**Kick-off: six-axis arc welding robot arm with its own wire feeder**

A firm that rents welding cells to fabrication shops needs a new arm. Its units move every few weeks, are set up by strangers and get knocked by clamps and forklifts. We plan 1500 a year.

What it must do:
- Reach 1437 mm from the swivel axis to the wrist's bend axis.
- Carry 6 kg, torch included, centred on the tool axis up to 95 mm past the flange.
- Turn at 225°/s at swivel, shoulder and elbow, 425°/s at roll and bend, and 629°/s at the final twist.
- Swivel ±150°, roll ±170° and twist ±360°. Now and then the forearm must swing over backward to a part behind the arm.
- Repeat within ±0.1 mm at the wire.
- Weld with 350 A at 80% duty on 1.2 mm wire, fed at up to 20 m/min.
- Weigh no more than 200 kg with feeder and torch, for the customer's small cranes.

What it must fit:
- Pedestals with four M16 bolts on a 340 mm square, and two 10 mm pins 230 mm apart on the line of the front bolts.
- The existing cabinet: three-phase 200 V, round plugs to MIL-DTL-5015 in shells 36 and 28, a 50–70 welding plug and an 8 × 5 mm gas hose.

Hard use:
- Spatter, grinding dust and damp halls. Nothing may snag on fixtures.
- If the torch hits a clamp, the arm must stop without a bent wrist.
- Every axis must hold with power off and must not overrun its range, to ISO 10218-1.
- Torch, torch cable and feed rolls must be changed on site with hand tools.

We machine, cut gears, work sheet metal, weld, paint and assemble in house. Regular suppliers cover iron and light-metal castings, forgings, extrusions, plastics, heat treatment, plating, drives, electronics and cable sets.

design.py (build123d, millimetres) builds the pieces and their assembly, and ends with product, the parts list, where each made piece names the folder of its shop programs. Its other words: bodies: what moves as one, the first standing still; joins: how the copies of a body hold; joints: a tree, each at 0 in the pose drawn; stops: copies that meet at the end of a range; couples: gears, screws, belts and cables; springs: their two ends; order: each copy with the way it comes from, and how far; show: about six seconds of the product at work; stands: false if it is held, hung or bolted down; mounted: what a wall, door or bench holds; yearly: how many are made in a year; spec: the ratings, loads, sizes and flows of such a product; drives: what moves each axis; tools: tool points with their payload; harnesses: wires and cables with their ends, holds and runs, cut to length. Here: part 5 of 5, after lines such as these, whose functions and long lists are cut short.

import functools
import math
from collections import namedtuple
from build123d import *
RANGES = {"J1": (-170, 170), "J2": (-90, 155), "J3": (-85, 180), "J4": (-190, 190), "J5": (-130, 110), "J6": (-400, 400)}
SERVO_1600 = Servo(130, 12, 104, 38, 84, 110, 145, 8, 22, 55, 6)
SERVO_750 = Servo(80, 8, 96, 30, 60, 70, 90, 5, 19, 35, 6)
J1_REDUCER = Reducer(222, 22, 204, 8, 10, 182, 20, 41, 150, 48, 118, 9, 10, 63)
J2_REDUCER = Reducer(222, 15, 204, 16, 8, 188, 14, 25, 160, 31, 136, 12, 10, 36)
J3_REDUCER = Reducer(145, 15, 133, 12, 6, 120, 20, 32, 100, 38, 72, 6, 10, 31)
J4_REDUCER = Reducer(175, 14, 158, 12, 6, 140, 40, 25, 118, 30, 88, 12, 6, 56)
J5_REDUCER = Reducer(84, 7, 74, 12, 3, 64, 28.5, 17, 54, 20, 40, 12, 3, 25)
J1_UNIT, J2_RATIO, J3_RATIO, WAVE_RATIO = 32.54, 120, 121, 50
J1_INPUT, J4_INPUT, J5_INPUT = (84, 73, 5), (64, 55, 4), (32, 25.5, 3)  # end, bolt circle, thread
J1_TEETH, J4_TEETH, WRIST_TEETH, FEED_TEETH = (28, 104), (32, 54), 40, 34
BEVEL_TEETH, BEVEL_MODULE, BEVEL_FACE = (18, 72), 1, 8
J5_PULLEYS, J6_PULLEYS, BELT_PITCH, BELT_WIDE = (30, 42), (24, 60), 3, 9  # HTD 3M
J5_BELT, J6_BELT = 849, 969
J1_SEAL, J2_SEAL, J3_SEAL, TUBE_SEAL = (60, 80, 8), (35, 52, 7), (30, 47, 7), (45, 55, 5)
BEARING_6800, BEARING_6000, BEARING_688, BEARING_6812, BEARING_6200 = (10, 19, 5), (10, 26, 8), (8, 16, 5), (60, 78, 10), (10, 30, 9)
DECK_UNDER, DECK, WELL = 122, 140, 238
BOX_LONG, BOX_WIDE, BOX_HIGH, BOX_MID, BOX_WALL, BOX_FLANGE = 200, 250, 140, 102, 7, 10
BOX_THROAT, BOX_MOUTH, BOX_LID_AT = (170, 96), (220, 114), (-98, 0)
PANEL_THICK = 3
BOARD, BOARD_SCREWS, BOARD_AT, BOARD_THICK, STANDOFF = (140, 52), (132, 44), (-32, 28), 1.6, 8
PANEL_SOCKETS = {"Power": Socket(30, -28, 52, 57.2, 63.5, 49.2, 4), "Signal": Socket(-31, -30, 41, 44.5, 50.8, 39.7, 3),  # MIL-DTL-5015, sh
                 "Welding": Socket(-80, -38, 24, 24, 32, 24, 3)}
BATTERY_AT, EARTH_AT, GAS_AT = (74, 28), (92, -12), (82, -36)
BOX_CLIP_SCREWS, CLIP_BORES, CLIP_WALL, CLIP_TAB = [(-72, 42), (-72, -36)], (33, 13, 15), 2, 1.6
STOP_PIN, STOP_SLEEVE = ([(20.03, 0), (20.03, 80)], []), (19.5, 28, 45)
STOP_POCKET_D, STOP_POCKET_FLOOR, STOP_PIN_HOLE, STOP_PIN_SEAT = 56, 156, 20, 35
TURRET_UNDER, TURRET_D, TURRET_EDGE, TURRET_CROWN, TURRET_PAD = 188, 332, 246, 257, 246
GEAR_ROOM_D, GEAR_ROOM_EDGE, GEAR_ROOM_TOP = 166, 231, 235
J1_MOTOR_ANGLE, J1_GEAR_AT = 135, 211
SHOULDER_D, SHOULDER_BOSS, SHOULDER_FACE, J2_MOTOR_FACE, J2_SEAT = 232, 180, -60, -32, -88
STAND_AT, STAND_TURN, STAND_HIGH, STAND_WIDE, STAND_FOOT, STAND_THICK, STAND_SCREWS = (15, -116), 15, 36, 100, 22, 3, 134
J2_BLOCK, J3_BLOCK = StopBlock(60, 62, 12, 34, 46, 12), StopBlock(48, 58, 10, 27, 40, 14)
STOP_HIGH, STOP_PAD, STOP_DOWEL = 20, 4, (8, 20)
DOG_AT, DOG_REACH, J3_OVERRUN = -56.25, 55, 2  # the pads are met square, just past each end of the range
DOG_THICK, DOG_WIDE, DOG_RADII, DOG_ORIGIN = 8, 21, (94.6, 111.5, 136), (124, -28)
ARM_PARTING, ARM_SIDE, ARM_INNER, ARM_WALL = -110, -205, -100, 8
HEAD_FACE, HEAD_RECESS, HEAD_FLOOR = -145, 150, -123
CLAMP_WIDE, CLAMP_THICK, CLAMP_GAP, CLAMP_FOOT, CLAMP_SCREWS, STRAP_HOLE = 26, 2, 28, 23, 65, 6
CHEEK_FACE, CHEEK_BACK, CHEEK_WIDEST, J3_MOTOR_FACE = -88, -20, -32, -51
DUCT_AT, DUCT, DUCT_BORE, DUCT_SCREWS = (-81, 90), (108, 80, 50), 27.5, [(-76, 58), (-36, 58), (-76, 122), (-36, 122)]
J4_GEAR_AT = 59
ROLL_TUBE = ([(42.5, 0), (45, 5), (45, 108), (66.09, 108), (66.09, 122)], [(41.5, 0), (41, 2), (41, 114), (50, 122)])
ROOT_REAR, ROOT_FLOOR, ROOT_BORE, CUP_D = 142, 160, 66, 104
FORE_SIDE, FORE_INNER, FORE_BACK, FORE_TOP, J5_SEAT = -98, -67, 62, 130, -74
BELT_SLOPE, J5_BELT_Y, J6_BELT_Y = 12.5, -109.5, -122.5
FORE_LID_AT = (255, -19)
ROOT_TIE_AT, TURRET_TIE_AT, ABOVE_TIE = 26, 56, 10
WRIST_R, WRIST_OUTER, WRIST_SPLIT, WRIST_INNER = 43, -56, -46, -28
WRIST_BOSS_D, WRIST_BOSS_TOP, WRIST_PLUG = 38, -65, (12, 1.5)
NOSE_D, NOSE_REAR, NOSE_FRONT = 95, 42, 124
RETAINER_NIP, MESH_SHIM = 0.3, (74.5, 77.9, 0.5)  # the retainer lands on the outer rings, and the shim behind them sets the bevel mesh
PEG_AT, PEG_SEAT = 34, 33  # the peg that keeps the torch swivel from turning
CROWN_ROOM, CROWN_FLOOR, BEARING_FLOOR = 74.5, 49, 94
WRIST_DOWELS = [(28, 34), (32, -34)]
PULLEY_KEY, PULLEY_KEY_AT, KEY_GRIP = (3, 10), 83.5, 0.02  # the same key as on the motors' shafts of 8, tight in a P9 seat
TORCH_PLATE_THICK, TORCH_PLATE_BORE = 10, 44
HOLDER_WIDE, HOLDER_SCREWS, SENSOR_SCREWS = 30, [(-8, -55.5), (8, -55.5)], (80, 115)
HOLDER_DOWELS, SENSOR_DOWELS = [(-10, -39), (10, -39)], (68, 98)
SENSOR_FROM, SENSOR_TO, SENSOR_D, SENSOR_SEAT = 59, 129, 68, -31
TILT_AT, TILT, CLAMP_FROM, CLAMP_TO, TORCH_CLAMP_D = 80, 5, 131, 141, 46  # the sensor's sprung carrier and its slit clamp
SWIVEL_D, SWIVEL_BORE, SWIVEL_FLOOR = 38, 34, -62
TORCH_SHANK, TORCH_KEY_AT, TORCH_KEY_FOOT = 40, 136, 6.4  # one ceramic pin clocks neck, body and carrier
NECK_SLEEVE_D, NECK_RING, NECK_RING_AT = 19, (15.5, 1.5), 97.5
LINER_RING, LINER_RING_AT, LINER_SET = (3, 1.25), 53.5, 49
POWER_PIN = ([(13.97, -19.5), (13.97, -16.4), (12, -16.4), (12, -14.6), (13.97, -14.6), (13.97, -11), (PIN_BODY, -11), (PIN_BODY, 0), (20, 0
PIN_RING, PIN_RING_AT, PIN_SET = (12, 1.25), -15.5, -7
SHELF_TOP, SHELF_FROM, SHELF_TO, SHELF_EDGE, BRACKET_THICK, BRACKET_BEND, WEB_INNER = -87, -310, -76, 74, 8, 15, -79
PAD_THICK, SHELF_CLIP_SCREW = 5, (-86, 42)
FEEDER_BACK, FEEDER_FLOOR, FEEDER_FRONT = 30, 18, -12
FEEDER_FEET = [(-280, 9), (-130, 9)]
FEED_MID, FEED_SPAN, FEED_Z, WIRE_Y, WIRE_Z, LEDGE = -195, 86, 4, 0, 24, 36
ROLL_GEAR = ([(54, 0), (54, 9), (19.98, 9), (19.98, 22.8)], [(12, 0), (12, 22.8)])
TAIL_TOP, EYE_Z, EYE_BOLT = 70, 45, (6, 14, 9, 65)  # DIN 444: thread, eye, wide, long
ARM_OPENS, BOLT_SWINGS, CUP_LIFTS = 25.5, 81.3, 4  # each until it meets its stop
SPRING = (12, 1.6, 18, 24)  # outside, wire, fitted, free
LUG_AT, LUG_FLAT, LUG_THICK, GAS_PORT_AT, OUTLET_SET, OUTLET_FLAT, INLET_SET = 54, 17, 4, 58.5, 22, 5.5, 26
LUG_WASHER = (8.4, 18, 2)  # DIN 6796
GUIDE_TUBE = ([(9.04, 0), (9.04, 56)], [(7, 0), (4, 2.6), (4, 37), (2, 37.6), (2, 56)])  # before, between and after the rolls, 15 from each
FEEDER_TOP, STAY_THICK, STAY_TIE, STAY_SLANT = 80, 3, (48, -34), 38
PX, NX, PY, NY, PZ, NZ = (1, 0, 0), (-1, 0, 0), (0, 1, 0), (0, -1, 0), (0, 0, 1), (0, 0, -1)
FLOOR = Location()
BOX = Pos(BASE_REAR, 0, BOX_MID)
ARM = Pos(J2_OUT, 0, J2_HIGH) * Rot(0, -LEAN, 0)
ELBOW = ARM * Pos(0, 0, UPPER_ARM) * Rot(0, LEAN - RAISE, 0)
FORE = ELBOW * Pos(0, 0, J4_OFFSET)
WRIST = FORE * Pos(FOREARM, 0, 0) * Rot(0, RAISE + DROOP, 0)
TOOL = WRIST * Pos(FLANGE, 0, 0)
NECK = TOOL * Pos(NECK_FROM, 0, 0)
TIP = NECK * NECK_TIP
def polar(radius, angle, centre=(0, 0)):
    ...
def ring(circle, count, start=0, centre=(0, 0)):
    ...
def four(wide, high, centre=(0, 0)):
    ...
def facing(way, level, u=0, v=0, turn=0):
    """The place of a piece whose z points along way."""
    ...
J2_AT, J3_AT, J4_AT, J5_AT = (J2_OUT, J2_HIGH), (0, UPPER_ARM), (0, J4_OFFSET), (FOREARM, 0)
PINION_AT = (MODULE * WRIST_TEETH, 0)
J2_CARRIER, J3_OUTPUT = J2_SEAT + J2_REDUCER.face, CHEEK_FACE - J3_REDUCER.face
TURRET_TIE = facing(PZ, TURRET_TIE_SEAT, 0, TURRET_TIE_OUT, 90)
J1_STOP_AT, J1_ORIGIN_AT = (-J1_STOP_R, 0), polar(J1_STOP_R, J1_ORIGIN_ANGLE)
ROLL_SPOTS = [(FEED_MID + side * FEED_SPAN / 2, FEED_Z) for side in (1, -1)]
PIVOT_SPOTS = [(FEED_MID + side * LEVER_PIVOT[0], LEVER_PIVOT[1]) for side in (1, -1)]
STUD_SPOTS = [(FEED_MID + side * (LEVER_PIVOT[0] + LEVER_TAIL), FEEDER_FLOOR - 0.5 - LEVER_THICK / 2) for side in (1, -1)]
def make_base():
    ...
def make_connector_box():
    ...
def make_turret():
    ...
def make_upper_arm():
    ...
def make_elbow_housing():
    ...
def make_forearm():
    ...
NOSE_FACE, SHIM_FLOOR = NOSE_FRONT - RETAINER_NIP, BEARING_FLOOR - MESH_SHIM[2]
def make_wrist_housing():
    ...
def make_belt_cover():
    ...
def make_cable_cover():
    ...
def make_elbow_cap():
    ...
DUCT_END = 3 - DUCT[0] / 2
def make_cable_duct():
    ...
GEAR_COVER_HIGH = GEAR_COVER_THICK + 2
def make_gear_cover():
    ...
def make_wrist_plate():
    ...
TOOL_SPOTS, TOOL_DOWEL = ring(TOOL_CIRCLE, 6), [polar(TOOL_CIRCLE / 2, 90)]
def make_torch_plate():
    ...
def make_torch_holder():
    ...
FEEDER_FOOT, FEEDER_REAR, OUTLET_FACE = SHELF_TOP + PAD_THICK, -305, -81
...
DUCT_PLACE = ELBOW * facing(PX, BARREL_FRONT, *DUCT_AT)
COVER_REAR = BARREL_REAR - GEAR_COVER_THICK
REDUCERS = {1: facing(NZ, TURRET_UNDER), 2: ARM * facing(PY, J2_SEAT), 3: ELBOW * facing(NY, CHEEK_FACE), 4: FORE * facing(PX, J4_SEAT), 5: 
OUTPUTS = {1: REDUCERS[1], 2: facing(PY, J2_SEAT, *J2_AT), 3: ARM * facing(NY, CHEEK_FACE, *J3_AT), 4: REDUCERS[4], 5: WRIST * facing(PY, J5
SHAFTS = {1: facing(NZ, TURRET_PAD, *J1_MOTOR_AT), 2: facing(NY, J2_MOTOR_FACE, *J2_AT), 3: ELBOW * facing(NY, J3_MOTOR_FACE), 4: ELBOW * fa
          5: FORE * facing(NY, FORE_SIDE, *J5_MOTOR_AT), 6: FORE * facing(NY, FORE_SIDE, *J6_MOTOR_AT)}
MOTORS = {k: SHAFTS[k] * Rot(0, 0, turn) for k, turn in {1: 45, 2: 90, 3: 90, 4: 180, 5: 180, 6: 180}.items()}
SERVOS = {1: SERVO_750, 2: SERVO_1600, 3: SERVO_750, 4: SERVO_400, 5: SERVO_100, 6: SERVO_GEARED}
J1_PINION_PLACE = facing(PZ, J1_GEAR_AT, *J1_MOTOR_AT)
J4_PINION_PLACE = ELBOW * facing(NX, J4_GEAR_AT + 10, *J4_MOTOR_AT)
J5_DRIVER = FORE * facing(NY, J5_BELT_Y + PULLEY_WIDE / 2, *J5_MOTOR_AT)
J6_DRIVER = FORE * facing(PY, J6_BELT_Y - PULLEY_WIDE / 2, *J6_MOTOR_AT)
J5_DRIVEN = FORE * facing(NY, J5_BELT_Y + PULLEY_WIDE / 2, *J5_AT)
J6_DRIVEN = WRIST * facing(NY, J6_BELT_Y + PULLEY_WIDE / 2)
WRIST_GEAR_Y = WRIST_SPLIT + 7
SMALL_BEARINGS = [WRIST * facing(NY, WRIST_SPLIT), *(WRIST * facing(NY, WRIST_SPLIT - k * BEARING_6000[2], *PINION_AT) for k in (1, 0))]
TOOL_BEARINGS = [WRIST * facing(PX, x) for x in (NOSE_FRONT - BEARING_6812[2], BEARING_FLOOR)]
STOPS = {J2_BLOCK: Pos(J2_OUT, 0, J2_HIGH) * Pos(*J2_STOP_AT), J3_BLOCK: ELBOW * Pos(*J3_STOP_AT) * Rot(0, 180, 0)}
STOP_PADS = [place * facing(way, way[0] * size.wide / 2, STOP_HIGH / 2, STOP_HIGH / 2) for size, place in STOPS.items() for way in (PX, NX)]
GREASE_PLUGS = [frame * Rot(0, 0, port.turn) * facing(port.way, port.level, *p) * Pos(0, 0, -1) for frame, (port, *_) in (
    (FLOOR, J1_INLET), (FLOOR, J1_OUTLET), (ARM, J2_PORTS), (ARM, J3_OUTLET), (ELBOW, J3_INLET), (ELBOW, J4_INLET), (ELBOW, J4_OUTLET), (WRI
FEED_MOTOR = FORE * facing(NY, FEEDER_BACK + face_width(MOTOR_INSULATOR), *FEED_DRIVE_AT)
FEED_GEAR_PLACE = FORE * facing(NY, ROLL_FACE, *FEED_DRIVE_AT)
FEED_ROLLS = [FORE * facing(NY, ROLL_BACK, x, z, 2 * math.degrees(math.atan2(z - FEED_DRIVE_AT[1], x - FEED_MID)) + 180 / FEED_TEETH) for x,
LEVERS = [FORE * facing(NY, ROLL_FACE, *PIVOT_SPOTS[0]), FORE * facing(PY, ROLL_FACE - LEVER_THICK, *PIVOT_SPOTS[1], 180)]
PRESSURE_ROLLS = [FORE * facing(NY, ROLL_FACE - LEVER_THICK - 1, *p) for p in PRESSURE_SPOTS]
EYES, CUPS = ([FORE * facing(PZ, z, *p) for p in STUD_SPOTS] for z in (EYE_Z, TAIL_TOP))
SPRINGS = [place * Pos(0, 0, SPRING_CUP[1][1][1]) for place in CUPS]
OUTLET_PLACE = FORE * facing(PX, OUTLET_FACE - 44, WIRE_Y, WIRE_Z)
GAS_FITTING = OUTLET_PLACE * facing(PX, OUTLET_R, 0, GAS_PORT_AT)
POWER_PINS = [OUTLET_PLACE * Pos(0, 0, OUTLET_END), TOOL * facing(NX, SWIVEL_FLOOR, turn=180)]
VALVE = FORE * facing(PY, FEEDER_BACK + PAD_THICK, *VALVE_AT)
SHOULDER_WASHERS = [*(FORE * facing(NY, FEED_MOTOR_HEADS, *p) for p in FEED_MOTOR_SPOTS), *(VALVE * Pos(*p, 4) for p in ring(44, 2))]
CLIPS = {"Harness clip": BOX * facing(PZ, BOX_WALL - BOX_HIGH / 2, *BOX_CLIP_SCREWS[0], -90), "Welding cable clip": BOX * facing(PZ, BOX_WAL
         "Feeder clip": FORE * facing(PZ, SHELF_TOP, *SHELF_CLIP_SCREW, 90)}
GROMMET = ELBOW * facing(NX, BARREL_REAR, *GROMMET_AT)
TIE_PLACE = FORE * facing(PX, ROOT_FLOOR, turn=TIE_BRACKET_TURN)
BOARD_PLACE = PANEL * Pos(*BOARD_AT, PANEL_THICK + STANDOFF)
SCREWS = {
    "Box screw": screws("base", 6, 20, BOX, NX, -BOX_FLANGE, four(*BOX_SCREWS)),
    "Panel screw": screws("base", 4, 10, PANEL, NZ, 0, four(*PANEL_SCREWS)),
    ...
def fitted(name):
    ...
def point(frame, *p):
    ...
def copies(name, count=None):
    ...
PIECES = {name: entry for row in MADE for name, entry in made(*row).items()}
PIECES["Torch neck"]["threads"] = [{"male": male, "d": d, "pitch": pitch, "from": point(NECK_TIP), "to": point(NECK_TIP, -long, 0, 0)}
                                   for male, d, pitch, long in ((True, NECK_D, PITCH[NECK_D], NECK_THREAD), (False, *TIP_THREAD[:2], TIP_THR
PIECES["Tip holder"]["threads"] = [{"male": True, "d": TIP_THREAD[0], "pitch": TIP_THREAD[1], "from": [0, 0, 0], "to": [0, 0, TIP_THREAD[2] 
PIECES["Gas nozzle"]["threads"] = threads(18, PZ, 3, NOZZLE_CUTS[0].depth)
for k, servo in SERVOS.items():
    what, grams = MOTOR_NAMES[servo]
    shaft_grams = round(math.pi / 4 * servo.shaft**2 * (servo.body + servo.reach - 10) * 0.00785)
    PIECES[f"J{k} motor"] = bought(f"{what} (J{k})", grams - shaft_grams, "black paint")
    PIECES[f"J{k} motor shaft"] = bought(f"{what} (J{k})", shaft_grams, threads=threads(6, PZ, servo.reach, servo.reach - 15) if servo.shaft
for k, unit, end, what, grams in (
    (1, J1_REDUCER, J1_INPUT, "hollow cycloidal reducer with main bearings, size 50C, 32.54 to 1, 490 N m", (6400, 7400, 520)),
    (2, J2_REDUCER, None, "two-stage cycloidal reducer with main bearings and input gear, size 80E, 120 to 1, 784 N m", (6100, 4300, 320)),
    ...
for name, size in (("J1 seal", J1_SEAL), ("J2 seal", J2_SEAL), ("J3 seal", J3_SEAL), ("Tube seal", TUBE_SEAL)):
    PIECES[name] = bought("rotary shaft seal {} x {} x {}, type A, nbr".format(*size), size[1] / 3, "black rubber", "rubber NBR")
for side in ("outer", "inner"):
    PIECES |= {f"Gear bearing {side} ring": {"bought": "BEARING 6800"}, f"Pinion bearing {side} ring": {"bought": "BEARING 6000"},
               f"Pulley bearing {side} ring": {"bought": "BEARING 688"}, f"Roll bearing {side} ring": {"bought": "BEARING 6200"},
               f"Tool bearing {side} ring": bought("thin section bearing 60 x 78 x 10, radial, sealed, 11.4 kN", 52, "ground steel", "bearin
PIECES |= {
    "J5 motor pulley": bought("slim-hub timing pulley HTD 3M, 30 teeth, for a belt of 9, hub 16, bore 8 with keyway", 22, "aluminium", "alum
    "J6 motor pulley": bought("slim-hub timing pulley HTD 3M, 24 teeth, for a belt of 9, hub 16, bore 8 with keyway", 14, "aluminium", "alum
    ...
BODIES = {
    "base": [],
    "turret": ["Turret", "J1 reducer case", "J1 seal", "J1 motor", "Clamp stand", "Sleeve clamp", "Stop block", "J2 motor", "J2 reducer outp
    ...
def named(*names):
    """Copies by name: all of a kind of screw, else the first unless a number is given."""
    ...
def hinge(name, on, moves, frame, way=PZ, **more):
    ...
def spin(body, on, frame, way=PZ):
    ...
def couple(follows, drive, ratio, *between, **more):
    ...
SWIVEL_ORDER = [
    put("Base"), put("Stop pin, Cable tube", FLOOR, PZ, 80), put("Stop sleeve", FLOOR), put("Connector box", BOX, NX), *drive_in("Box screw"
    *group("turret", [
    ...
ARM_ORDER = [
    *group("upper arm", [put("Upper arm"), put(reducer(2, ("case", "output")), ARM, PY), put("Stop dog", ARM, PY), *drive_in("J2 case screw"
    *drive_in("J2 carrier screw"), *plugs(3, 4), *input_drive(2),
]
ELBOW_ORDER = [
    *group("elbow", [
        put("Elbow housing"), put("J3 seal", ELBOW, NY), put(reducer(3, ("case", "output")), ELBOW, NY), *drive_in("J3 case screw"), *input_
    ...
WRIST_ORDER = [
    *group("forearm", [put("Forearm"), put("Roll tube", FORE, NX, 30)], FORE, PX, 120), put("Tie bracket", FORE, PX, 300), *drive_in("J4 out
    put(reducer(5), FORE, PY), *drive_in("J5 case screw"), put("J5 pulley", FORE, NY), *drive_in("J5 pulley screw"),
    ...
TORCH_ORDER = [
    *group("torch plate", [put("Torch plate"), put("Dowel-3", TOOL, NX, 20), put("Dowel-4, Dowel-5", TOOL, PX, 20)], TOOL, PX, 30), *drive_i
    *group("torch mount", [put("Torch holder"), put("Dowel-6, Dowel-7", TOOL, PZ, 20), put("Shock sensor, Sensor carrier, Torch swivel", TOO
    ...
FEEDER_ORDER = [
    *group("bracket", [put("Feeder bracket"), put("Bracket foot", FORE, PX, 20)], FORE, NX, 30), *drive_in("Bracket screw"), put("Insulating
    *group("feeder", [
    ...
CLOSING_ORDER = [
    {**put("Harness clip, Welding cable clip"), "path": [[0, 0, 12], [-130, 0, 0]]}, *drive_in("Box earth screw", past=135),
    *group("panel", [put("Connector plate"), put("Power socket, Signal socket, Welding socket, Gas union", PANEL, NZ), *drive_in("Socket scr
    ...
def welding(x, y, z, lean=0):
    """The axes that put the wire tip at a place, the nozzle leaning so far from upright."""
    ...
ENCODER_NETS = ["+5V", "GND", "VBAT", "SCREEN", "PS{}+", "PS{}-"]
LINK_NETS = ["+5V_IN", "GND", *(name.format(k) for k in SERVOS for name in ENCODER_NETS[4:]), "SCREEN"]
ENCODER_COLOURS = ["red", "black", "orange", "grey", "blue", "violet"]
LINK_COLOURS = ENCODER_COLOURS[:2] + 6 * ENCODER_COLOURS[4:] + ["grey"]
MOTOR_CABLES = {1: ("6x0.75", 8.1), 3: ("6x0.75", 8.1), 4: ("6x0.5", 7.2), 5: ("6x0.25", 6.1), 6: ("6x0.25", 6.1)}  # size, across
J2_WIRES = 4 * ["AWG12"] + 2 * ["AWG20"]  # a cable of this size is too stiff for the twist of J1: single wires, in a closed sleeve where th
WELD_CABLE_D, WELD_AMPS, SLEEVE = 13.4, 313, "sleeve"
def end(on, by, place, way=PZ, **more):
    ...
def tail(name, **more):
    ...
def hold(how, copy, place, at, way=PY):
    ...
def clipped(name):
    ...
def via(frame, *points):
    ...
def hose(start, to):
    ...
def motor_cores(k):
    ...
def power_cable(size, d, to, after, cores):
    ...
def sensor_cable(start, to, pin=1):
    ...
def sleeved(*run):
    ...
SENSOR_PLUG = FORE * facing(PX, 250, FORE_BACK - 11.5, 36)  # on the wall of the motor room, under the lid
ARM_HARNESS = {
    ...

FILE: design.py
    "runs": [
        ["power", 125, "box"], ["signal", 132, "box"], ["gas", 138, "box"], ["earth", 75, "power"], ["box earth", 150, "earth"], ["low", 60, "arm earth"], {"via": ["link", 75, "signal"], "cover": "twisted"}, *([f"board{k}", 210 - 9 * k, "box"] for k in SERVOS),
        sleeved("box", 630, *via(FLOOR, (-195, 14, 72), (-70, 12, 55), (-11, -1, 125), (-11, -3, 250), (-4, -45, 300)), "turret"),
        sleeved("box", 500, *via(FLOOR, (-195, 26, 72), (-70, 30, 60), (12, 14, 125), (7, 17, 245)), "crown"),
        ["crown", 165, "motor1"], ["crown", 145, "encoder1"], {"via": ["crown", 155, "motor2"], "cover": SLEEVE}, ["crown", 195, "encoder2"],
        {"via": ["turret", 480, *via(FLOOR, (70, -195, 305), (145, -215, 349), (147, -215, 445), (108, -220, 496)), "low"], "cover": SLEEVE},
        sleeved("low", 369, *via(ARM, (-50, -220, 250), (-58, -220, 370)), "top"),
        {"via": ["top", 392, *via(ELBOW, (-4, -228, -8), (48, -228, 40), (112, -212, 74)), "duct"], "cover": SLEEVE},
        {"via": ["duct", 200, *via(ELBOW, (158, -68, 90), (132, -50, 90), (92, -14, 87)), "neck"], "cover": "ties"},
        ["neck", 170, "motor3"], ["neck", 170, "encoder3"], ["neck", 70, "motor4"], ["neck", 185, *via(ELBOW, (10, 40, 80), (-25, 78, 88)), "encoder4"],
        sleeved("neck", 170, *via(ELBOW, (-20, 50, 105)), "shelf"),
        sleeved("shelf", 165, "feed"), sleeved("shelf", 175, *via(FORE, (-122, 88, -55), (-148, 102, 5)), "valve"),
        ["shelf", 160, *via(FORE, (-125, 92, -62), (-110, 123, -25)), "inlet"],
        sleeved("neck", 580, *via(ELBOW, (-5, 40, 100), (-20, 92, 145), (-28, 72, 205), (0, 25, 215), (45, 11, 215), (100, 12, 219), (150, 12, 223)), "root"),  # a loop behind the feeder takes the twist of J4
        ["root", 135, "motor5"], ["root", 125, "encoder5"], ["root", 82, "motor6"], ["root", 83, "encoder6"], ["root", 110, "sensor"],
    ],
    "wires": [
        ["PE", "power.41", "earth.1", "AWG14 green-yellow"], ["PE", "earth.1", "box earth.1", "AWG14 green-yellow"], ["PE", "power.42", "arm earth.1", "AWG16 flex green-yellow"],
        *([net, f"power.{6 + pin}", f"motor2.{pin}", f"{size} flex {colour}", amps] for pin, (size, (net, colour, amps)) in enumerate(zip(J2_WIRES, motor_cores(2)), 1)),
        *([net, f"signal.{pin}", f"link.{pin}", f"AWG24 {LINK_COLOURS[pin - 1]}", 0.55 if pin < 3 else 0.02] for pin, net in enumerate(LINK_NETS, 1)),
    ],
    "cables": [
        *({"kind": "6x0.2 screened robot cable", "d": 5.6, "from": f"board{k}", "to": f"encoder{k}",
           "cores": [[net.format(k), str(pin), str(pin), colour, 0.1] for pin, (net, colour) in enumerate(zip(ENCODER_NETS, ENCODER_COLOURS), 1)]} for k in SERVOS),
        {"kind": "5x0.25 screened robot cable", "d": 5.8, "from": "signal", "to": "feed",
         "cores": [[f"FEED_{net}", str(16 + k), str(3 + k), colour, 0.05] for k, (net, colour) in enumerate(zip(("5V", "0V", "A", "SCREEN", "B"), ENCODER_COLOURS))]},
        sensor_cable("signal", "sensor", 21),
        *(power_cable(f"{size} screened", d, f"motor{k}", 6 * k - 6, motor_cores(k)) for k, (size, d) in MOTOR_CABLES.items()),
        power_cable("2x0.75", 6, "feed", 36, [("FEED+", "red", 3), ("FEED-", "black", 3)]), power_cable("2x0.34", 4.8, "valve", 38, [("VALVE+", "yellow", 0.2), ("VALVE-", "brown", 0.2)]),
        hose("gas", "inlet"),
    ],
}
HARNESSES = [
    ARM_HARNESS,
    {"name": "Battery", "after": "Board screw-1",
     "ends": {"pack": end("Backup battery", "lead", PANEL * Pos(*BATTERY_AT, PANEL_THICK) * facing(PZ, 17, -20)), "board": {"board": "Encoder board-1", "ref": "J8"}},
     "runs": [["pack", 50, "board"]], "wires": [["CELL+", "pack.1", "board.1", "AWG24 red", 0.001], ["GND", "pack.2", "board.2", "AWG24 black", 0.001]]},
    {"name": "Welding cable", "after": "Cable cover screw-1",
     "ends": {"base": tail("Welding"), "lug": end("Lug screw", "ring M8", OUTLET_PLACE * facing(NX, -LUG_FLAT, 0, LUG_AT), (0.7, 0.7, 0))},  # at the socket a crimped lug on a stud
     "holds": {"box": clipped("Welding cable clip"), "stay": hold("tie", "Cable stay", FORE * Pos(FEED_MID, 0), (*STAY_TIE, FEEDER_TOP - WELD_CABLE_D / 2), (*polar(1, STAY_SLANT), 0)),
               **{name: hold("tie", f"Sleeve clamp-{k + 1}", CLAMPS[k], (0, 0, CLAMP_GAP + CLAMP_THICK + WELD_CABLE_D / 2)) for k, name in enumerate(("turret", "low", "top"))}},
     "runs": [["base", 120, "box", 695, *via(FLOOR, (-195, -52, 66), (-45, -50, 35), (13, -14, 120), (17, -9, 260), (22, -55, 322)), "turret",
               450, *via(FLOOR, (55, -215, 335), (125, -255, 370), (130, -255, 455)), "low", 366, *via(ARM, (-58, -252, 340)), "top",
               750, *via(FORE, (-60, -325, -235), (-85, -375, -130), (-150, -285, -10), (-195, -125, 60)), "stay", 88, "lug"]],  # a loop long enough for the whole range of J3
     "wires": [["WELD+", "base.1", "lug.1", "70 mm2 flex black", WELD_AMPS]]},
    {"name": "Torch cable", "after": "Power pin screw-1",  # bought ready-made with both power pins: strands laid round a gas tube, in which the liner runs
     "ends": {name: end(on, "mould", place * Pos(0, 0, POWER_PIN[0][-1][1])) for name, on, place in zip(("feeder", "torch"), copies("Power pin", 2), POWER_PINS)},
     "runs": [{"via": ["feeder", 895, *via(FORE, (45, -6, 5), (160, -8, 0), (305, 20, 20), (385, 115, 60), (490, 125, 45), (600, 40, 25)), "torch"], "cover": "spiral"}],
     "wires": [["WELD+", "feeder.1", "torch.1", "60 mm2 flex black", WELD_AMPS]], "cables": [hose("feeder", "torch")]},
    {"name": "Sensor lead", "after": "Power pin screw-1",
     "ends": {"plug": end("Forearm", "JST SM 2", SENSOR_PLUG, mates="Arm.sensor"), "swivel": end("Torch swivel", "lead", TOOL * facing(NX, SWIVEL_FLOOR, *polar(13.5, 35)))},
     "holds": {"wrist": hold("tie", "Wrist housing", WRIST, (PEG_AT - 5, PEG_SEAT - 9, 10), (0.6, -0.8, 0))},
     "runs": [["plug", 490, *via(FORE, (315, 30, 25), (450, 10, 80), (580, 30, 50)), "wrist", 56, "swivel"]], "cables": [sensor_cable("plug", "swivel")]},
    {"name": "Gas link", "after": "Gas fitting-3",
     "ends": {"valve": end("Gas fitting-3", "fitting", VALVE * VALVE_PORTS[1] * Pos(0, 0, 16)), "outlet": end("Gas fitting", "fitting", GAS_FITTING * Pos(0, 0, 16))},
     "runs": [["valve", 255, *via(FORE, (-28, 75, -2), (-42, 95, 18)), "outlet"]], "cables": [hose("valve", "outlet")]},
]


if __name__ == "__main__":
    lid, clamp, jaw, motor_plate = make_access_lid(), make_sleeve_clamp(), make_duct_jaw(), make_motor_plate()
    roll_gear, guide_tube, cup = make_roll_gear(), make_guide_tube(), make_spring_cup()
    wrist_gear, feed_roll, lever, tyre, knob = make_wrist_gear(), make_feed_roll(), make_pressure_arm(), make_pressure_roll(), make_tension_knob()
    assembly = Compound(children=[
        FLOOR * make_base(),  # Base-1
        BOX * make_connector_box(),  # Connector box-1
        PANEL * make_connector_plate(),  # Connector plate-1
        BOX * Pos(*BOX_LID_AT, BOX_HIGH / 2 + 1) * lid,  # Access lid-1
        FORE * Pos(*FORE_LID_AT, FORE_TOP + 0.5) * lid,  # Access lid-2
        PANEL * Pos(*PANEL_SOCKETS["Power"][:2]) * make_panel_socket(PANEL_SOCKETS["Power"]),  # Power socket-1
        PANEL * Pos(*PANEL_SOCKETS["Signal"][:2]) * make_panel_socket(PANEL_SOCKETS["Signal"]),  # Signal socket-1
        PANEL * Pos(*PANEL_SOCKETS["Welding"][:2]) * make_panel_socket(PANEL_SOCKETS["Welding"]),  # Welding socket-1
        PANEL * Pos(*GAS_AT) * make_gas_union(),  # Gas union-1
        PANEL * Pos(*BATTERY_AT, PANEL_THICK) * make_battery(),  # Backup battery-1
        *[PANEL * Pos(*p, PANEL_THICK) * make_standoff() for p in four(*BOARD_SCREWS, BOARD_AT)],  # Standoff
        BOARD_PLACE * make_encoder_board(),  # Encoder board-1
        Pos(0, 0, DECK_UNDER) * make_cable_tube(),  # Cable tube-1
        Pos(*J1_STOP_AT, STOP_POCKET_FLOOR - STOP_PIN_SEAT) * make_stop_pin(),  # Stop pin-1
        Pos(*J1_STOP_AT, STOP_POCKET_FLOOR) * make_ring(*STOP_SLEEVE),  # Stop sleeve-1
        *[place * make_stop_pad() for place in STOP_PADS],  # Stop pad
        *[place * Pos(0, size.row, -STOP_DOWEL[1] / 2) * make_pin(*STOP_DOWEL) for size, place in STOPS.items()],  # Stop dowel
        *[place * make_grease_plug() for place in GREASE_PLUGS],  # Grease plug
        REDUCERS[1] * make_reducer_case(J1_REDUCER),  # J1 reducer case-1
        OUTPUTS[1] * make_reducer_output(J1_REDUCER, sleeve=J1_INPUT[0]),  # J1 reducer output-1
        REDUCERS[1] * make_reducer_input(J1_REDUCER, J1_INPUT, J1_REDUCER.bore),  # J1 reducer input-1
        Pos(0, 0, J1_GEAR_AT) * make_centre_gear(),  # Centre gear-1
        J1_PINION_PLACE * make_j1_pinion(),  # J1 pinion-1
        FLOOR * make_turret(),  # Turret-1
        facing(NZ, GEAR_ROOM_TOP + J1_SEAL[2] + 1) * make_seal(J1_SEAL),  # J1 seal-1
        STAND * make_clamp_stand(),  # Clamp stand-1
        *[place * clamp for place in CLAMPS],  # Sleeve clamp
        STOPS[J2_BLOCK] * make_stop_block(J2_BLOCK),  # Stop block-1
        STOPS[J3_BLOCK] * make_stop_block(J3_BLOCK),  # Elbow stop block-1
        MOTORS[1] * make_servo_case(SERVOS[1]),  # J1 motor-1
        SHAFTS[1] * make_servo_shaft(SERVOS[1]),  # J1 motor shaft-1
        MOTORS[2] * make_servo_case(SERVOS[2]),  # J2 motor-1
        SHAFTS[2] * make_servo_shaft(SERVOS[2]),  # J2 motor shaft-1
        MOTORS[3] * make_servo_case(SERVOS[3]),  # J3 motor-1
        SHAFTS[3] * make_servo_shaft(SERVOS[3]),  # J3 motor shaft-1
        MOTORS[4] * make_servo_case(SERVOS[4]),  # J4 motor-1
        SHAFTS[4] * make_servo_shaft(SERVOS[4]),  # J4 motor shaft-1
        MOTORS[5] * make_servo_case(SERVOS[5]),  # J5 motor-1
        SHAFTS[5] * make_servo_shaft(SERVOS[5]),  # J5 motor shaft-1
        MOTORS[6] * make_servo_case(SERVOS[6]),  # J6 motor-1
        SHAFTS[6] * make_servo_shaft(SERVOS[6]),  # J6 motor shaft-1
        REDUCERS[2] * make_reducer_case(J2_REDUCER, closed=True),  # J2 reducer case-1
        OUTPUTS[2] * make_reducer_output(J2_REDUCER, closed=True),  # J2 reducer output-1
        SHAFTS[2] * make_input_gear(SERVO_1600, J2_INPUT_GEAR),  # J2 reducer input-1
        facing(NY, J2_CARRIER + J2_SEAL[2] + 1, *J2_AT) * make_seal(J2_SEAL),  # J2 seal-1
        ARM * facing(NY, J2_SEAT + J2_REDUCER.thick + DOG_THICK, turn=DOG_AT) * make_stop_dog(),  # Stop dog-1
        ARM * make_upper_arm(),  # Upper arm-1
        ARM * facing(NY, ARM_SIDE) * make_cable_cover(),  # Cable cover-1
        ARM * facing(NY, HEAD_FACE, *J3_AT) * make_elbow_cap(),  # Elbow cap-1
        REDUCERS[3] * make_reducer_case(J3_REDUCER),  # J3 reducer case-1
        OUTPUTS[3] * make_reducer_output(J3_REDUCER),  # J3 reducer output-1
        SHAFTS[3] * make_input_gear(SERVO_750, J3_INPUT_GEAR),  # J3 reducer input-1
        ELBOW * facing(NY, CHEEK_FACE + J3_REDUCER.back + J3_SEAL[2] + 3) * make_seal(J3_SEAL),  # J3 seal-1
        ELBOW * make_elbow_housing(),  # Elbow housing-1
        DUCT_PLACE * make_cable_duct(),  # Cable duct-1
        *[DUCT_PLACE * facing(NX, DUCT_END, 0, DUCT[2] / 2, turn) * jaw for turn in (0, 180)],  # Duct jaw
        REDUCERS[4] * make_reducer_case(J4_REDUCER, closed=True),  # J4 reducer case-1
        OUTPUTS[4] * make_reducer_output(J4_REDUCER, closed=True),  # J4 reducer output-1
        REDUCERS[4] * make_reducer_input(J4_REDUCER, J4_INPUT, 46),  # J4 reducer input-1
        FORE * facing(PX, J4_GEAR_AT) * make_j4_gear(),  # J4 gear-1
        J4_PINION_PLACE * make_j4_pinion(),  # J4 pinion-1
        FORE * facing(PX, COVER_REAR) * make_gear_cover(),  # Gear cover-1
        FORE * facing(PX, COVER_REAR + GEAR_COVER_HIGH - TUBE_SEAL[2] - 1) * make_seal(TUBE_SEAL),  # Tube seal-1
        WRIST * facing(PX, CROWN_FLOOR - TUBE_SEAL[2]) * make_seal(TUBE_SEAL),  # Tube seal-2
        FORE * facing(PX, ROOT_FLOOR - ROLL_TUBE[0][-1][1]) * make_roll_tube(),  # Roll tube-1
        FORE * make_forearm(),  # Forearm-1
        FORE * facing(NY, FORE_SIDE) * make_belt_cover(),  # Belt cover-1
        *[SHAFTS[k] * motor_plate for k in (5, 6)],  # Motor plate
        J5_DRIVER * make_motor_pulley(J5_PULLEYS[0]),  # J5 motor pulley-1
        J6_DRIVER * make_motor_pulley(J6_PULLEYS[0]),  # J6 motor pulley-1
        J5_DRIVEN * make_j5_pulley(),  # J5 pulley-1
        J6_DRIVEN * make_j6_pulley(),  # J6 pulley-1

        FORE * facing(NY, J5_BELT_Y + BELT_WIDE / 2, *J5_AT, 180 - BELT_SLOPE) * make_belt(J5_BELT, J5_PULLEYS),  # J5 belt-1
        FORE * facing(NY, J6_BELT_Y + BELT_WIDE / 2, *J5_AT, 180 - BELT_SLOPE) * make_belt(J6_BELT, J6_PULLEYS),  # J6 belt-1
        REDUCERS[5] * make_reducer_case(J5_REDUCER, closed=True),  # J5 reducer case-1
        OUTPUTS[5] * make_reducer_output(J5_REDUCER, closed=True),  # J5 reducer output-1
        REDUCERS[5] * make_reducer_input(J5_REDUCER, J5_INPUT, 19),  # J5 reducer input-1
        WRIST * facing(NY, WRIST_SPLIT) * make_wrist_plate(),  # Wrist plate-1
        WRIST * make_wrist_housing(),  # Wrist housing-1
        *[WRIST * facing(NY, WRIST_SPLIT + 5, *p) * make_pin(4, 10) for p in WRIST_DOWELS],  # Dowel
        *[TOOL * facing(PX, -5, *p) * make_pin(4, 10) for p in TOOL_DOWEL],  # Dowel
        *[TOOL * facing(PX, TORCH_PLATE_THICK - 5, *p) * make_pin(4, 10) for p in HOLDER_DOWELS],  # Dowel
        *[TOOL * Pos(x, 0, SENSOR_SEAT - 5) * make_pin(4, 10) for x in SENSOR_DOWELS],  # Dowel
        WRIST * facing(NY, WRIST_GEAR_Y) * make_cross_shaft(),  # Cross shaft-1
        WRIST * facing(NY, WRIST_GEAR_Y) * facing(PX, KEYSEAT.level - KEYSEAT.depth, 0, PULLEY_KEY_AT, 90) * make_pulley_key(),  # Pulley key-1
        WRIST * facing(NY, WRIST_GEAR_Y) * wrist_gear,  # Wrist gear-1
        WRIST * facing(NY, WRIST_GEAR_Y, *PINION_AT, 180 / WRIST_TEETH) * wrist_gear,  # Wrist gear-2
        SMALL_BEARINGS[0] * make_outer_ring(BEARING_6800),  # Gear bearing outer ring-1
        SMALL_BEARINGS[0] * make_inner_ring(BEARING_6800),  # Gear bearing inner ring-1
        *[place * make_outer_ring(BEARING_6000) for place in SMALL_BEARINGS[1:]],  # Pinion bearing outer ring
        *[place * make_inner_ring(BEARING_6000) for place in SMALL_BEARINGS[1:]],  # Pinion bearing inner ring
        WRIST * facing(PY, WRIST_BOSS_TOP, *PINION_AT) * make_pin(*WRIST_PLUG),  # Wrist plug-1
        J5_DRIVEN * Pos(0, 0, 7) * make_outer_ring(BEARING_688),  # Pulley bearing outer ring-1
        J5_DRIVEN * Pos(0, 0, 7) * make_inner_ring(BEARING_688),  # Pulley bearing inner ring-1
        WRIST * facing(NY, 0, *PINION_AT, 180 / BEVEL_TEETH[0]) * make_bevel_pinion(),  # Bevel pinion-1
        WRIST * facing(PX, PINION_AT[0]) * make_crown_wheel(),  # Crown wheel-1
        WRIST * facing(PX, SHIM_FLOOR) * make_ring(*MESH_SHIM),  # Mesh shim-1
        WRIST * facing(PX, NOSE_REAR) * make_tool_flange_shaft(),  # Tool flange shaft-1
        *[place * make_outer_ring(BEARING_6812) for place in TOOL_BEARINGS],  # Tool bearing outer ring
        *[place * make_inner_ring(BEARING_6812) for place in TOOL_BEARINGS],  # Tool bearing inner ring
        WRIST * facing(PX, BEARING_FLOOR + BEARING_6812[2]) * make_bearing_spacer(),  # Bearing spacer-1
        WRIST * facing(PX, BEARING_FLOOR + BEARING_6812[2]) * make_inner_spacer(),  # Inner spacer-1
        WRIST * facing(PX, NOSE_FRONT) * make_bearing_retainer(),  # Bearing retainer-1
        TOOL * facing(PX, 0) * make_torch_plate(),  # Torch plate-1
        TOOL * facing(NY, HOLDER_WIDE / 2) * make_torch_holder(),  # Torch holder-1
        TOOL * make_shock_sensor(),  # Shock sensor-1
        TOOL * make_sensor_carrier(),  # Sensor carrier-1
        TOOL * facing(PX, 0) * make_torch_swivel(),  # Torch swivel-1
        *[place * make_power_pin() for place in POWER_PINS],  # Power pin
        *[place * Pos(0, 0, PIN_RING_AT) * make_o_ring(PIN_RING) for place in POWER_PINS],  # Pin ring
        TOOL * facing(PX, NECK_RING_AT) * make_o_ring(NECK_RING),  # Neck ring-1
        TOOL * facing(PX, 0) * make_torch_collar(),  # Torch collar-1
        TOOL * facing(PX, CLAMP_TO - TORCH_SHANK) * make_torch_body(),  # Torch body-1
        TOOL * facing(NZ, -TORCH_KEY_FOOT, TORCH_KEY_AT) * make_pin(4, 10),  # Torch key-1
        NECK * make_neck_sleeve(),  # Neck sleeve-1
        NECK * make_torch_neck(),  # Torch neck-1
        TIP * facing(PX, -10) * make_tip_holder(),  # Tip holder-1
        TIP * facing(PX, -16) * make_nozzle_insulator(),  # Nozzle insulator-1
        TIP * facing(PX, 4) * make_gas_nozzle(),  # Gas nozzle-1
        NECK * make_neck_liner(),  # Neck liner-1
        TIP * facing(PX, 36) * make_contact_tip(),  # Contact tip-1
        FORE * make_feeder_bracket(),  # Feeder bracket-1
        FORE * facing(PX, SHELF_TO) * make_bracket_foot(),  # Bracket foot-1
        FORE * Pos(0, 0, SHELF_TOP) * make_insulating_pad(),  # Insulating pad-1
        *[FORE * Pos(*p, SHELF_TOP - BRACKET_THICK) * make_insulating_bush() for p in FEEDER_FEET],  # Insulating bush
        FORE * make_feeder_housing(),  # Feeder housing-1
        FORE * make_terminal_guard(),  # Terminal guard-1
        FORE * Pos(FEED_MID, 0, FEEDER_TOP) * make_cable_stay(),  # Cable stay-1
        FEED_MOTOR * make_motor_insulator(),  # Motor insulator-1
        *[place * make_shoulder_washer() for place in SHOULDER_WASHERS],  # Shoulder washer
        FEED_MOTOR * make_feed_motor(),  # Feed motor-1
        FEED_MOTOR * make_feed_motor_shaft(),  # Feed motor shaft-1
        FEED_GEAR_PLACE * make_feed_gear(),  # Feed gear-1
        *[place * roll_gear for place in FEED_ROLLS],  # Roll gear
        *[place * side * make_roll_bush() for side in (facing(NZ, 0), facing(PZ, ROLL_GEAR[0][-1][1])) for place in FEED_ROLLS],  # Roll bush
        *[place * Pos(0, 0, face_width(ROLL_GEAR)) * feed_roll for place in FEED_ROLLS],  # Feed roll
        *[FORE * facing(PX, FEED_MID + k * FEED_SPAN - GUIDE_TUBE[0][-1][1] / 2, WIRE_Y, WIRE_Z) * guide_tube for k in (-1, 0, 1)],  # Guide tube
        *[FORE * facing(NY, FEEDER_FLOOR, *p) * make_shoulder_screw(10, 25, 8) for p in ROLL_SPOTS],  # Roll axle
        *[place * lever for place in LEVERS],  # Pressure arm
        *[FORE * facing(NY, FEEDER_FLOOR, *p) * make_shoulder_screw(8, 13, 6) for p in PIVOT_SPOTS],  # Arm pivot
        *[place * Pos(0, 0, -1) * make_ring(10, 16, 1) for place in PRESSURE_ROLLS],  # Roll shim
        *[place * Pos(0, 0, -1) * make_shoulder_screw(10, 10, 8) for place in PRESSURE_ROLLS],  # Pressure axle
        *[place * make_outer_ring(BEARING_6200) for place in PRESSURE_ROLLS],  # Roll bearing outer ring
        *[place * make_inner_ring(BEARING_6200) for place in PRESSURE_ROLLS],  # Roll bearing inner ring
        *[place * tyre for place in PRESSURE_ROLLS],  # Pressure roll
        *[place * make_eye_bolt() for place in EYES],  # Eye bolt
        *[FORE * facing(NY, FEEDER_FLOOR, x, EYE_Z) * make_shoulder_screw(6, 12, 5) for x, _ in STUD_SPOTS],  # Eye pivot
        *[place * cup for place in CUPS],  # Spring cup
        *[place * make_pressure_spring() for place in SPRINGS],  # Pressure spring
        *[place * Pos(0, 0, SPRING[2]) * knob for place in SPRINGS],  # Tension knob
        FORE * facing(NY, FEEDER_FLOOR, FEED_MID, WIRE_Z) * make_centre_guide(),  # Centre guide-1
        FORE * facing(NX, FEEDER_REAR + 38, WIRE_Y, WIRE_Z) * make_inlet_guide(),  # Inlet guide-1
        OUTLET_PLACE * make_feeder_outlet(),  # Feeder outlet-1
        OUTLET_PLACE * make_cable_liner(),  # Cable liner-1
        OUTLET_PLACE * Pos(0, 0, LINER_RING_AT) * make_o_ring(LINER_RING),  # Liner ring-1
        OUTLET_PLACE * facing(NX, -LUG_FLAT - LUG_THICK, 0, LUG_AT) * make_ring(*LUG_WASHER),  # Lug washer-1
        GAS_FITTING * make_gas_fitting(),  # Gas fitting-1
        *[VALVE * port * make_gas_fitting() for port in VALVE_PORTS],  # Gas fitting
        VALVE * make_gas_valve(),  # Gas valve-1
        VALVE * Pos(0, 0, -PAD_THICK) * make_valve_pad(),  # Valve pad-1
        CLIPS["Harness clip"] * make_cable_clip(CLIP_BORES[0]),  # Harness clip-1
        CLIPS["Welding cable clip"] * make_cable_clip(CLIP_BORES[1]),  # Welding cable clip-1
        CLIPS["Feeder clip"] * make_cable_clip(CLIP_BORES[2]),  # Feeder clip-1
        GROMMET * make_grommet(),  # Grommet-1
        TIE_PLACE * make_tie_bracket(ROOT_TIE_AT),  # Tie bracket-1
        TURRET_TIE * make_tie_bracket(TURRET_TIE_AT),  # Turret tie bracket-1
        PANEL * facing(NZ, 0, *EARTH_AT) * make_nut(5),  # M5 nut-1
        *[CLAMPS[0] * facing(NZ, -STAND_THICK, *p) * make_nut(5) for p in ring(CLAMP_SCREWS, 2)],  # M5 nut
        PANEL * Pos(*GAS_AT, PANEL_THICK) * make_nut(6),  # M6 nut-1
        CLIPS["Feeder clip"] * Pos(0, 0, CLIP_TAB) * make_nut(6),  # M6 nut-2
        *fitted("Tie bracket screw"),  # Tie bracket screw
        *fitted("Turret tie screw"),  # Turret tie screw
        *fitted("Box clip screw"),  # Box clip screw
        *fitted("Shelf clip screw"),  # Shelf clip screw
        *fitted("Box screw"),  # Box screw
        *fitted("Panel screw"),  # Panel screw
        *fitted("Socket screw"),  # Socket screw
        *fitted("Battery screw"),  # Battery screw
        *fitted("Board screw"),  # Board screw
        *fitted("Earth screw"),  # Earth screw
        *fitted("Box lid screw"),  # Box lid screw
        *fitted("J1 carrier screw"),  # J1 carrier screw
        *fitted("J1 case screw"),  # J1 case screw
        *fitted("Centre gear screw"),  # Centre gear screw
        *fitted("J1 motor screw"),  # J1 motor screw
        *fitted("J1 set screw"),  # J1 set screw
        *fitted("Stand screw"),  # Stand screw
        *fitted("Turret clamp screw"),  # Turret clamp screw
        *fitted("J2 stop screw"),  # J2 stop screw
        *fitted("J2 carrier screw"),  # J2 carrier screw
        *fitted("J2 case screw"),  # J2 case screw
        *fitted("Dog screw"),  # Dog screw
        *fitted("J2 motor screw"),  # J2 motor screw
        *fitted("J2 draw screw"),  # J2 draw screw
        *fitted("Arm clamp screw"),  # Arm clamp screw
        *fitted("Cable cover screw"),  # Cable cover screw
        *fitted("Cap screw"),  # Cap screw
        *fitted("J3 output screw"),  # J3 output screw
        *fitted("J3 case screw"),  # J3 case screw
        *fitted("J3 motor screw"),  # J3 motor screw
        *fitted("J3 draw screw"),  # J3 draw screw
        *fitted("J3 stop screw"),  # J3 stop screw
        *fitted("Duct screw"),  # Duct screw
        *fitted("J4 case screw"),  # J4 case screw
        *fitted("J4 gear screw"),  # J4 gear screw
        *fitted("Gear cover screw"),  # Gear cover screw
        *fitted("J4 motor screw"),  # J4 motor screw
        *fitted("J4 set screw"),  # J4 set screw
        *fitted("J4 output screw"),  # J4 output screw
        *fitted("J5 case screw"),  # J5 case screw
        *fitted("J5 motor screw"),  # J5 motor screw
        *fitted("J6 motor screw"),  # J6 motor screw
        *fitted("Motor plate screw"),  # Motor plate screw
        *fitted("J5 set screw"),  # J5 set screw
        *fitted("J6 set screw"),  # J6 set screw
        *fitted("Cross shaft set screw"),  # Cross shaft set screw
        *fitted("J5 pulley screw"),  # J5 pulley screw
        *fitted("Belt cover screw"),  # Belt cover screw
        *fitted("Forearm lid screw"),  # Forearm lid screw
        *fitted("J5 output screw"),  # J5 output screw
        *fitted("Wrist outer screw"),  # Wrist outer screw
        *fitted("Wrist inner screw"),  # Wrist inner screw
        *fitted("Retainer screw"),  # Retainer screw
        *fitted("Tool screw"),  # Tool screw
        *fitted("Holder screw"),  # Holder screw
        *fitted("Sensor screw"),  # Sensor screw
        *fitted("Torch clamp screw"),  # Torch clamp screw
        *fitted("Swivel peg"),  # Swivel peg
        *fitted("Swivel set screw"),  # Swivel set screw
        *fitted("Power pin screw"),  # Power pin screw
        *fitted("Accessory screw"),  # Accessory screw
        *fitted("Duct jaw screw"),  # Duct jaw screw
        *fitted("Power socket screw"),  # Power socket screw
        *fitted("Box earth screw"),  # Box earth screw
        *fitted("Base earth screw"),  # Base earth screw
        *fitted("Front roll screw"),  # Front roll screw
        *fitted("Rear roll screw"),  # Rear roll screw
        *fitted("Stay screw"),  # Stay screw
        *fitted("Guard screw"),  # Guard screw
        *fitted("Bracket screw"),  # Bracket screw
        *fitted("Feeder foot screw"),  # Feeder foot screw
        *fitted("Feed motor screw"),  # Feed motor screw
        *fitted("Guide screw"),  # Guide screw
        *fitted("Feed set screw"),  # Feed set screw
        *fitted("Valve screw"),  # Valve screw
        *fitted("Lug screw"),  # Lug screw
        *fitted("Liner set screw"),  # Liner set screw
        *fitted("Inlet set screw"),  # Inlet set screw
        *fitted("Outlet set screw"),  # Outlet set screw
    ])

product = {
    "name": "Six-axis arc welding robot arm",
    "yearly": 1500,
    "pieces": PIECES,
    "bodies": {body: named(*names, *(name for name, row in SCREWS.items() if row.body == body)) for body, names in BODIES.items()},
    "joins": [
        *[[*named(a, b), "press"] for a, b in (
            ("Cable tube", "Base"), ("J1 seal", "Turret"), ("J2 seal", "Turret"), ("J3 seal", "Elbow housing"), ("Tube seal", "Gear cover"), ("Tube seal-2", "Wrist housing"), ("Roll tube", "Forearm"),
            ("Dowel", "Wrist plate"), ("Dowel-2", "Wrist plate"), ("Wrist gear", "Cross shaft"), ("Wrist gear-2", "Bevel pinion"), ("Crown wheel", "Tool flange shaft"),
            *((c, "Wrist plate") for c in ("Gear bearing outer ring", *copies("Pinion bearing outer ring", 2))),
            ("Gear bearing inner ring", "Cross shaft"), *((c, "Bevel pinion") for c in copies("Pinion bearing inner ring", 2)),
            ("Pulley bearing outer ring", "J5 pulley"), *((c, "Tool flange shaft") for c in copies("Tool bearing inner ring", 2)),
            ("Torch collar", "Torch plate"),  # the sensor keeps the collar in
            *((f"Dowel-{k}", "Torch plate" if k < 6 else "Torch holder") for k in range(3, 8)), ("Pulley key", "Cross shaft"),
            ("Stop pin", "Base"), ("Stop dowel", "Stop block"), ("Stop dowel-2", "Elbow stop block"), *((f"Roll bush-{k}", f"Roll gear-{2 - k % 2}") for k in range(1, 5)),
            ("Guide tube", "Inlet guide"), ("Guide tube-2", "Centre guide"), ("Guide tube-3", "Feeder outlet"), ("Stop sleeve", "Stop pin"),
            ("Pressure roll", "Roll bearing outer ring"), ("Pressure roll-2", "Roll bearing outer ring-2"))],
        ["Bracket foot-1", "Feeder bracket-1", "weld"],
        ["Grommet-1", "Elbow housing-1", "snap"],
        ["Torch body-1", "Sensor carrier-1", "clamp"],
        *([f"Stop pad-{k}", "Stop block-1" if k < 3 else "Elbow stop block-1", "glue"] for k in range(1, 5)),
        ["Torch key-1", "Torch body-1", "glue"],
        ["Torch body-1", "Torch neck-1", "glue"],  # heat-cured epoxy
        ["Wrist plug-1", "Wrist plate-1", "glue"],  # struck flat in its seat, on sealing compound
    ],
    "joints": [
        hinge("J1", "base", "turret", Pos(0, 0, TURRET_UNDER)), hinge("J2", "turret", "upper arm", REDUCERS[2]), hinge("J3", "upper arm", "elbow", REDUCERS[3]),
        hinge("J4", "elbow", "forearm", REDUCERS[4]), hinge("J5", "forearm", "wrist", REDUCERS[5], NZ), hinge("J6", "wrist", "torch", TOOL_BEARINGS[0]),
        spin("J1 input", "turret", Pos(0, 0, J1_GEAR_AT)), spin("J1 rotor", "turret", J1_PINION_PLACE), spin("J2 rotor", "turret", SHAFTS[2], NZ), spin("J3 rotor", "elbow", SHAFTS[3]),
        spin("J4 input", "elbow", REDUCERS[4]), spin("J4 rotor", "elbow", SHAFTS[4]), spin("J5 input", "forearm", J5_DRIVEN), spin("J5 rotor", "forearm", SHAFTS[5]),
        spin("bevel shaft", "wrist", SMALL_BEARINGS[1]), spin("cross shaft", "wrist", SMALL_BEARINGS[0]), spin("J6 rotor", "forearm", SHAFTS[6]),
        spin("feed drive", "elbow", FEED_MOTOR),
        {**hinge("torch neck", "torch", "torch neck", TOOL * facing(PX, TILT_AT), holds_by=named("Shock sensor", "Sensor carrier")), "type": "ball", "range": [-TILT, TILT]},
        *[joint for k in (1, 2) for joint in (
            spin(f"feed roll {k}", "elbow", FEED_ROLLS[k - 1]),
            hinge(f"pressure arm {k}", "elbow", f"pressure arm {k}", LEVERS[k - 1], range=[0, ARM_OPENS], holds_by="hand", after={f"spring cup {k}": CUP_LIFTS, f"eye bolt {k}": BOLT_SWINGS}),
            hinge(f"eye bolt {k}", "elbow", f"eye bolt {k}", EYES[k - 1], (PY, NY)[k - 1], range=[0, BOLT_SWINGS], holds_by="hand", after={f"spring cup {k}": CUP_LIFTS}),
            {**hinge(f"spring cup {k}", f"eye bolt {k}", f"spring cup {k}", CUPS[k - 1], range=[0, CUP_LIFTS]), "type": "slide"},  # it rides over the end of the fork, which keeps the bolt in
            spin(f"pressure roll {k}", f"pressure arm {k}", PRESSURE_ROLLS[k - 1]))],
    ],
    "couples": [
        couple("J1 input", "J1", J1_UNIT, "J1 reducer input", "J1 reducer output", unit=True),
        couple("J1 rotor", "J1 input", -J1_TEETH[1] / J1_TEETH[0], "J1 pinion", "Centre gear"),
        couple("J2 rotor", "J2", J2_RATIO, "J2 reducer input", "J2 reducer case", unit=True),
        couple("J3 rotor", "J3", -J3_RATIO, "J3 reducer input", "J3 reducer output", unit=True),
        couple("J4 input", "J4", -WAVE_RATIO, "J4 reducer input", "J4 reducer output", unit=True),
        couple("J4 rotor", "J4 input", -J4_TEETH[1] / J4_TEETH[0], "J4 pinion", "J4 gear"),
        couple("J5 input", "J5", -WAVE_RATIO, "J5 reducer input", "J5 reducer output", unit=True),
        couple("J5 rotor", "J5 input", J5_PULLEYS[1] / J5_PULLEYS[0], "J5 motor pulley", "J5 pulley", belt="J5 belt-1"),
        couple("bevel shaft", "J6", -BEVEL_TEETH[1] / BEVEL_TEETH[0], "Bevel pinion", "Crown wheel"),
        couple("cross shaft", "bevel shaft", -1, "Wrist gear", "Wrist gear-2"),
        couple("J6 rotor", "cross shaft", J6_PULLEYS[1] / J6_PULLEYS[0], "J6 motor pulley", "J6 pulley", belt="J6 belt-1"),
        *[couple(f"feed roll {k}", "feed drive", -1, f"Roll gear-{k}", "Feed gear") for k in (1, 2)],
        *[couple(f"pressure roll {k}", f"feed roll {k}", -1, f"Pressure roll-{k}", f"Feed roll-{k}", friction=True) for k in (1, 2)],  # through the wire between them
    ],
    "stops": [{"joint": f"{joint} {k}", "at": at, "between": named(f"{first}-{k}", second)} for k in (1, 2) for joint, at, first, second in (
        ("pressure arm", 0, "Pressure roll", f"Feed roll-{k}"), ("pressure arm", ARM_OPENS, "Pressure arm", "Cable stay"),
        ("eye bolt", 0, "Eye bolt", f"Pressure arm-{k}"), ("eye bolt", BOLT_SWINGS, *(("Spring cup", "Feeder outlet"), ("Tension knob", "Inlet guide"))[k - 1]),
        ("spring cup", 0, "Spring cup", f"Pressure arm-{k}"), ("spring cup", CUP_LIFTS, "Spring cup", f"Tension knob-{k}"))],
    "springs": [{"copy": f"Pressure spring-{k}", "from": [f"eye bolt {k}", point(place, 0, 0, SPRING[2])], "to": [f"spring cup {k}", point(place)]} for k, place in enumerate(SPRINGS, 1)],
    "drives": [
        *[{"joint": f"J{k}", "by": named(f"J{k} motor", f"J{k} motor shaft"), "rated": rated, "peak": peak, "speed": speed, "brake": True, **({"with": "J5"} if k == 6 else {})}
          for k, rated, peak, speed in ((1, 230, 690, 225), (2, 730, 1900, 225), (3, 230, 610, 225), (4, 30, 90, 425), (5, 16, 34, 425), (6, 8, 15, 629))],  # J4: after 1.3 N m of drag at the reducer's input
        {"joint": "feed drive", "by": named("Feed motor", "Feed motor shaft"), "rated": 4, "peak": 8, "speed": 1200},
    ],
    "tools": [{"on": "Tool flange shaft-1", "at": point(TOOL), "payload_kg": 6}],  # centred at most 95 past the flange
    "harnesses": HARNESSES,
    "order": SWIVEL_ORDER + ARM_ORDER + ELBOW_ORDER + WRIST_ORDER + FEEDER_ORDER + CLOSING_ORDER + TORCH_ORDER,
    "show": [
        {"move": {**welding(900, -300, 650), "J4": 35, "J6": -60}, "seconds": 1.2},
        {"move": welding(950, -300, 450), "seconds": 0.7},
        *[{"move": {**welding(950, y, 450), "feed drive": 2.4 * (y + 300)}, "seconds": 0.6, "steady": True} for y in (-150, 0, 150, 300)],
        {"move": {**welding(850, 400, 800, 20), "J4": -95, "J6": 200}, "seconds": 1},
        {"move": {"J1": 10, "J2": 15, "J3": 5, "J4": 95, "J5": 20, "J6": -200}, "seconds": 1.2},
        {"move": dict.fromkeys(RANGES, 0), "seconds": 0.8},
    ],
    "spec": {
        "grams": 177000,
        "volts": 200, "watts": 3700,
        "flows": [{"of": "argon and CO2", "bar": 0.5, "in": start, "out": to, "bore": bore} for start, to, bore in (
            (point(PANEL, *GAS_AT, -22), point(PANEL, *GAS_AT, UNION_TAIL - 2), 2.5),
            (point(GAS_FITTING, 0, 0, 14), point(POWER_PINS[0], 0, 1, 15.5), 0.5),
            (point(POWER_PINS[1], 0, 0, 15), point(TIP, 62, 0, 5.2), 0.5))],  # one passage, joined by hoses, valve and torch cable; 0.5 is the ring gap round the liner
    },
    "stands": False,
    "mounted": ["Base-1"],
}
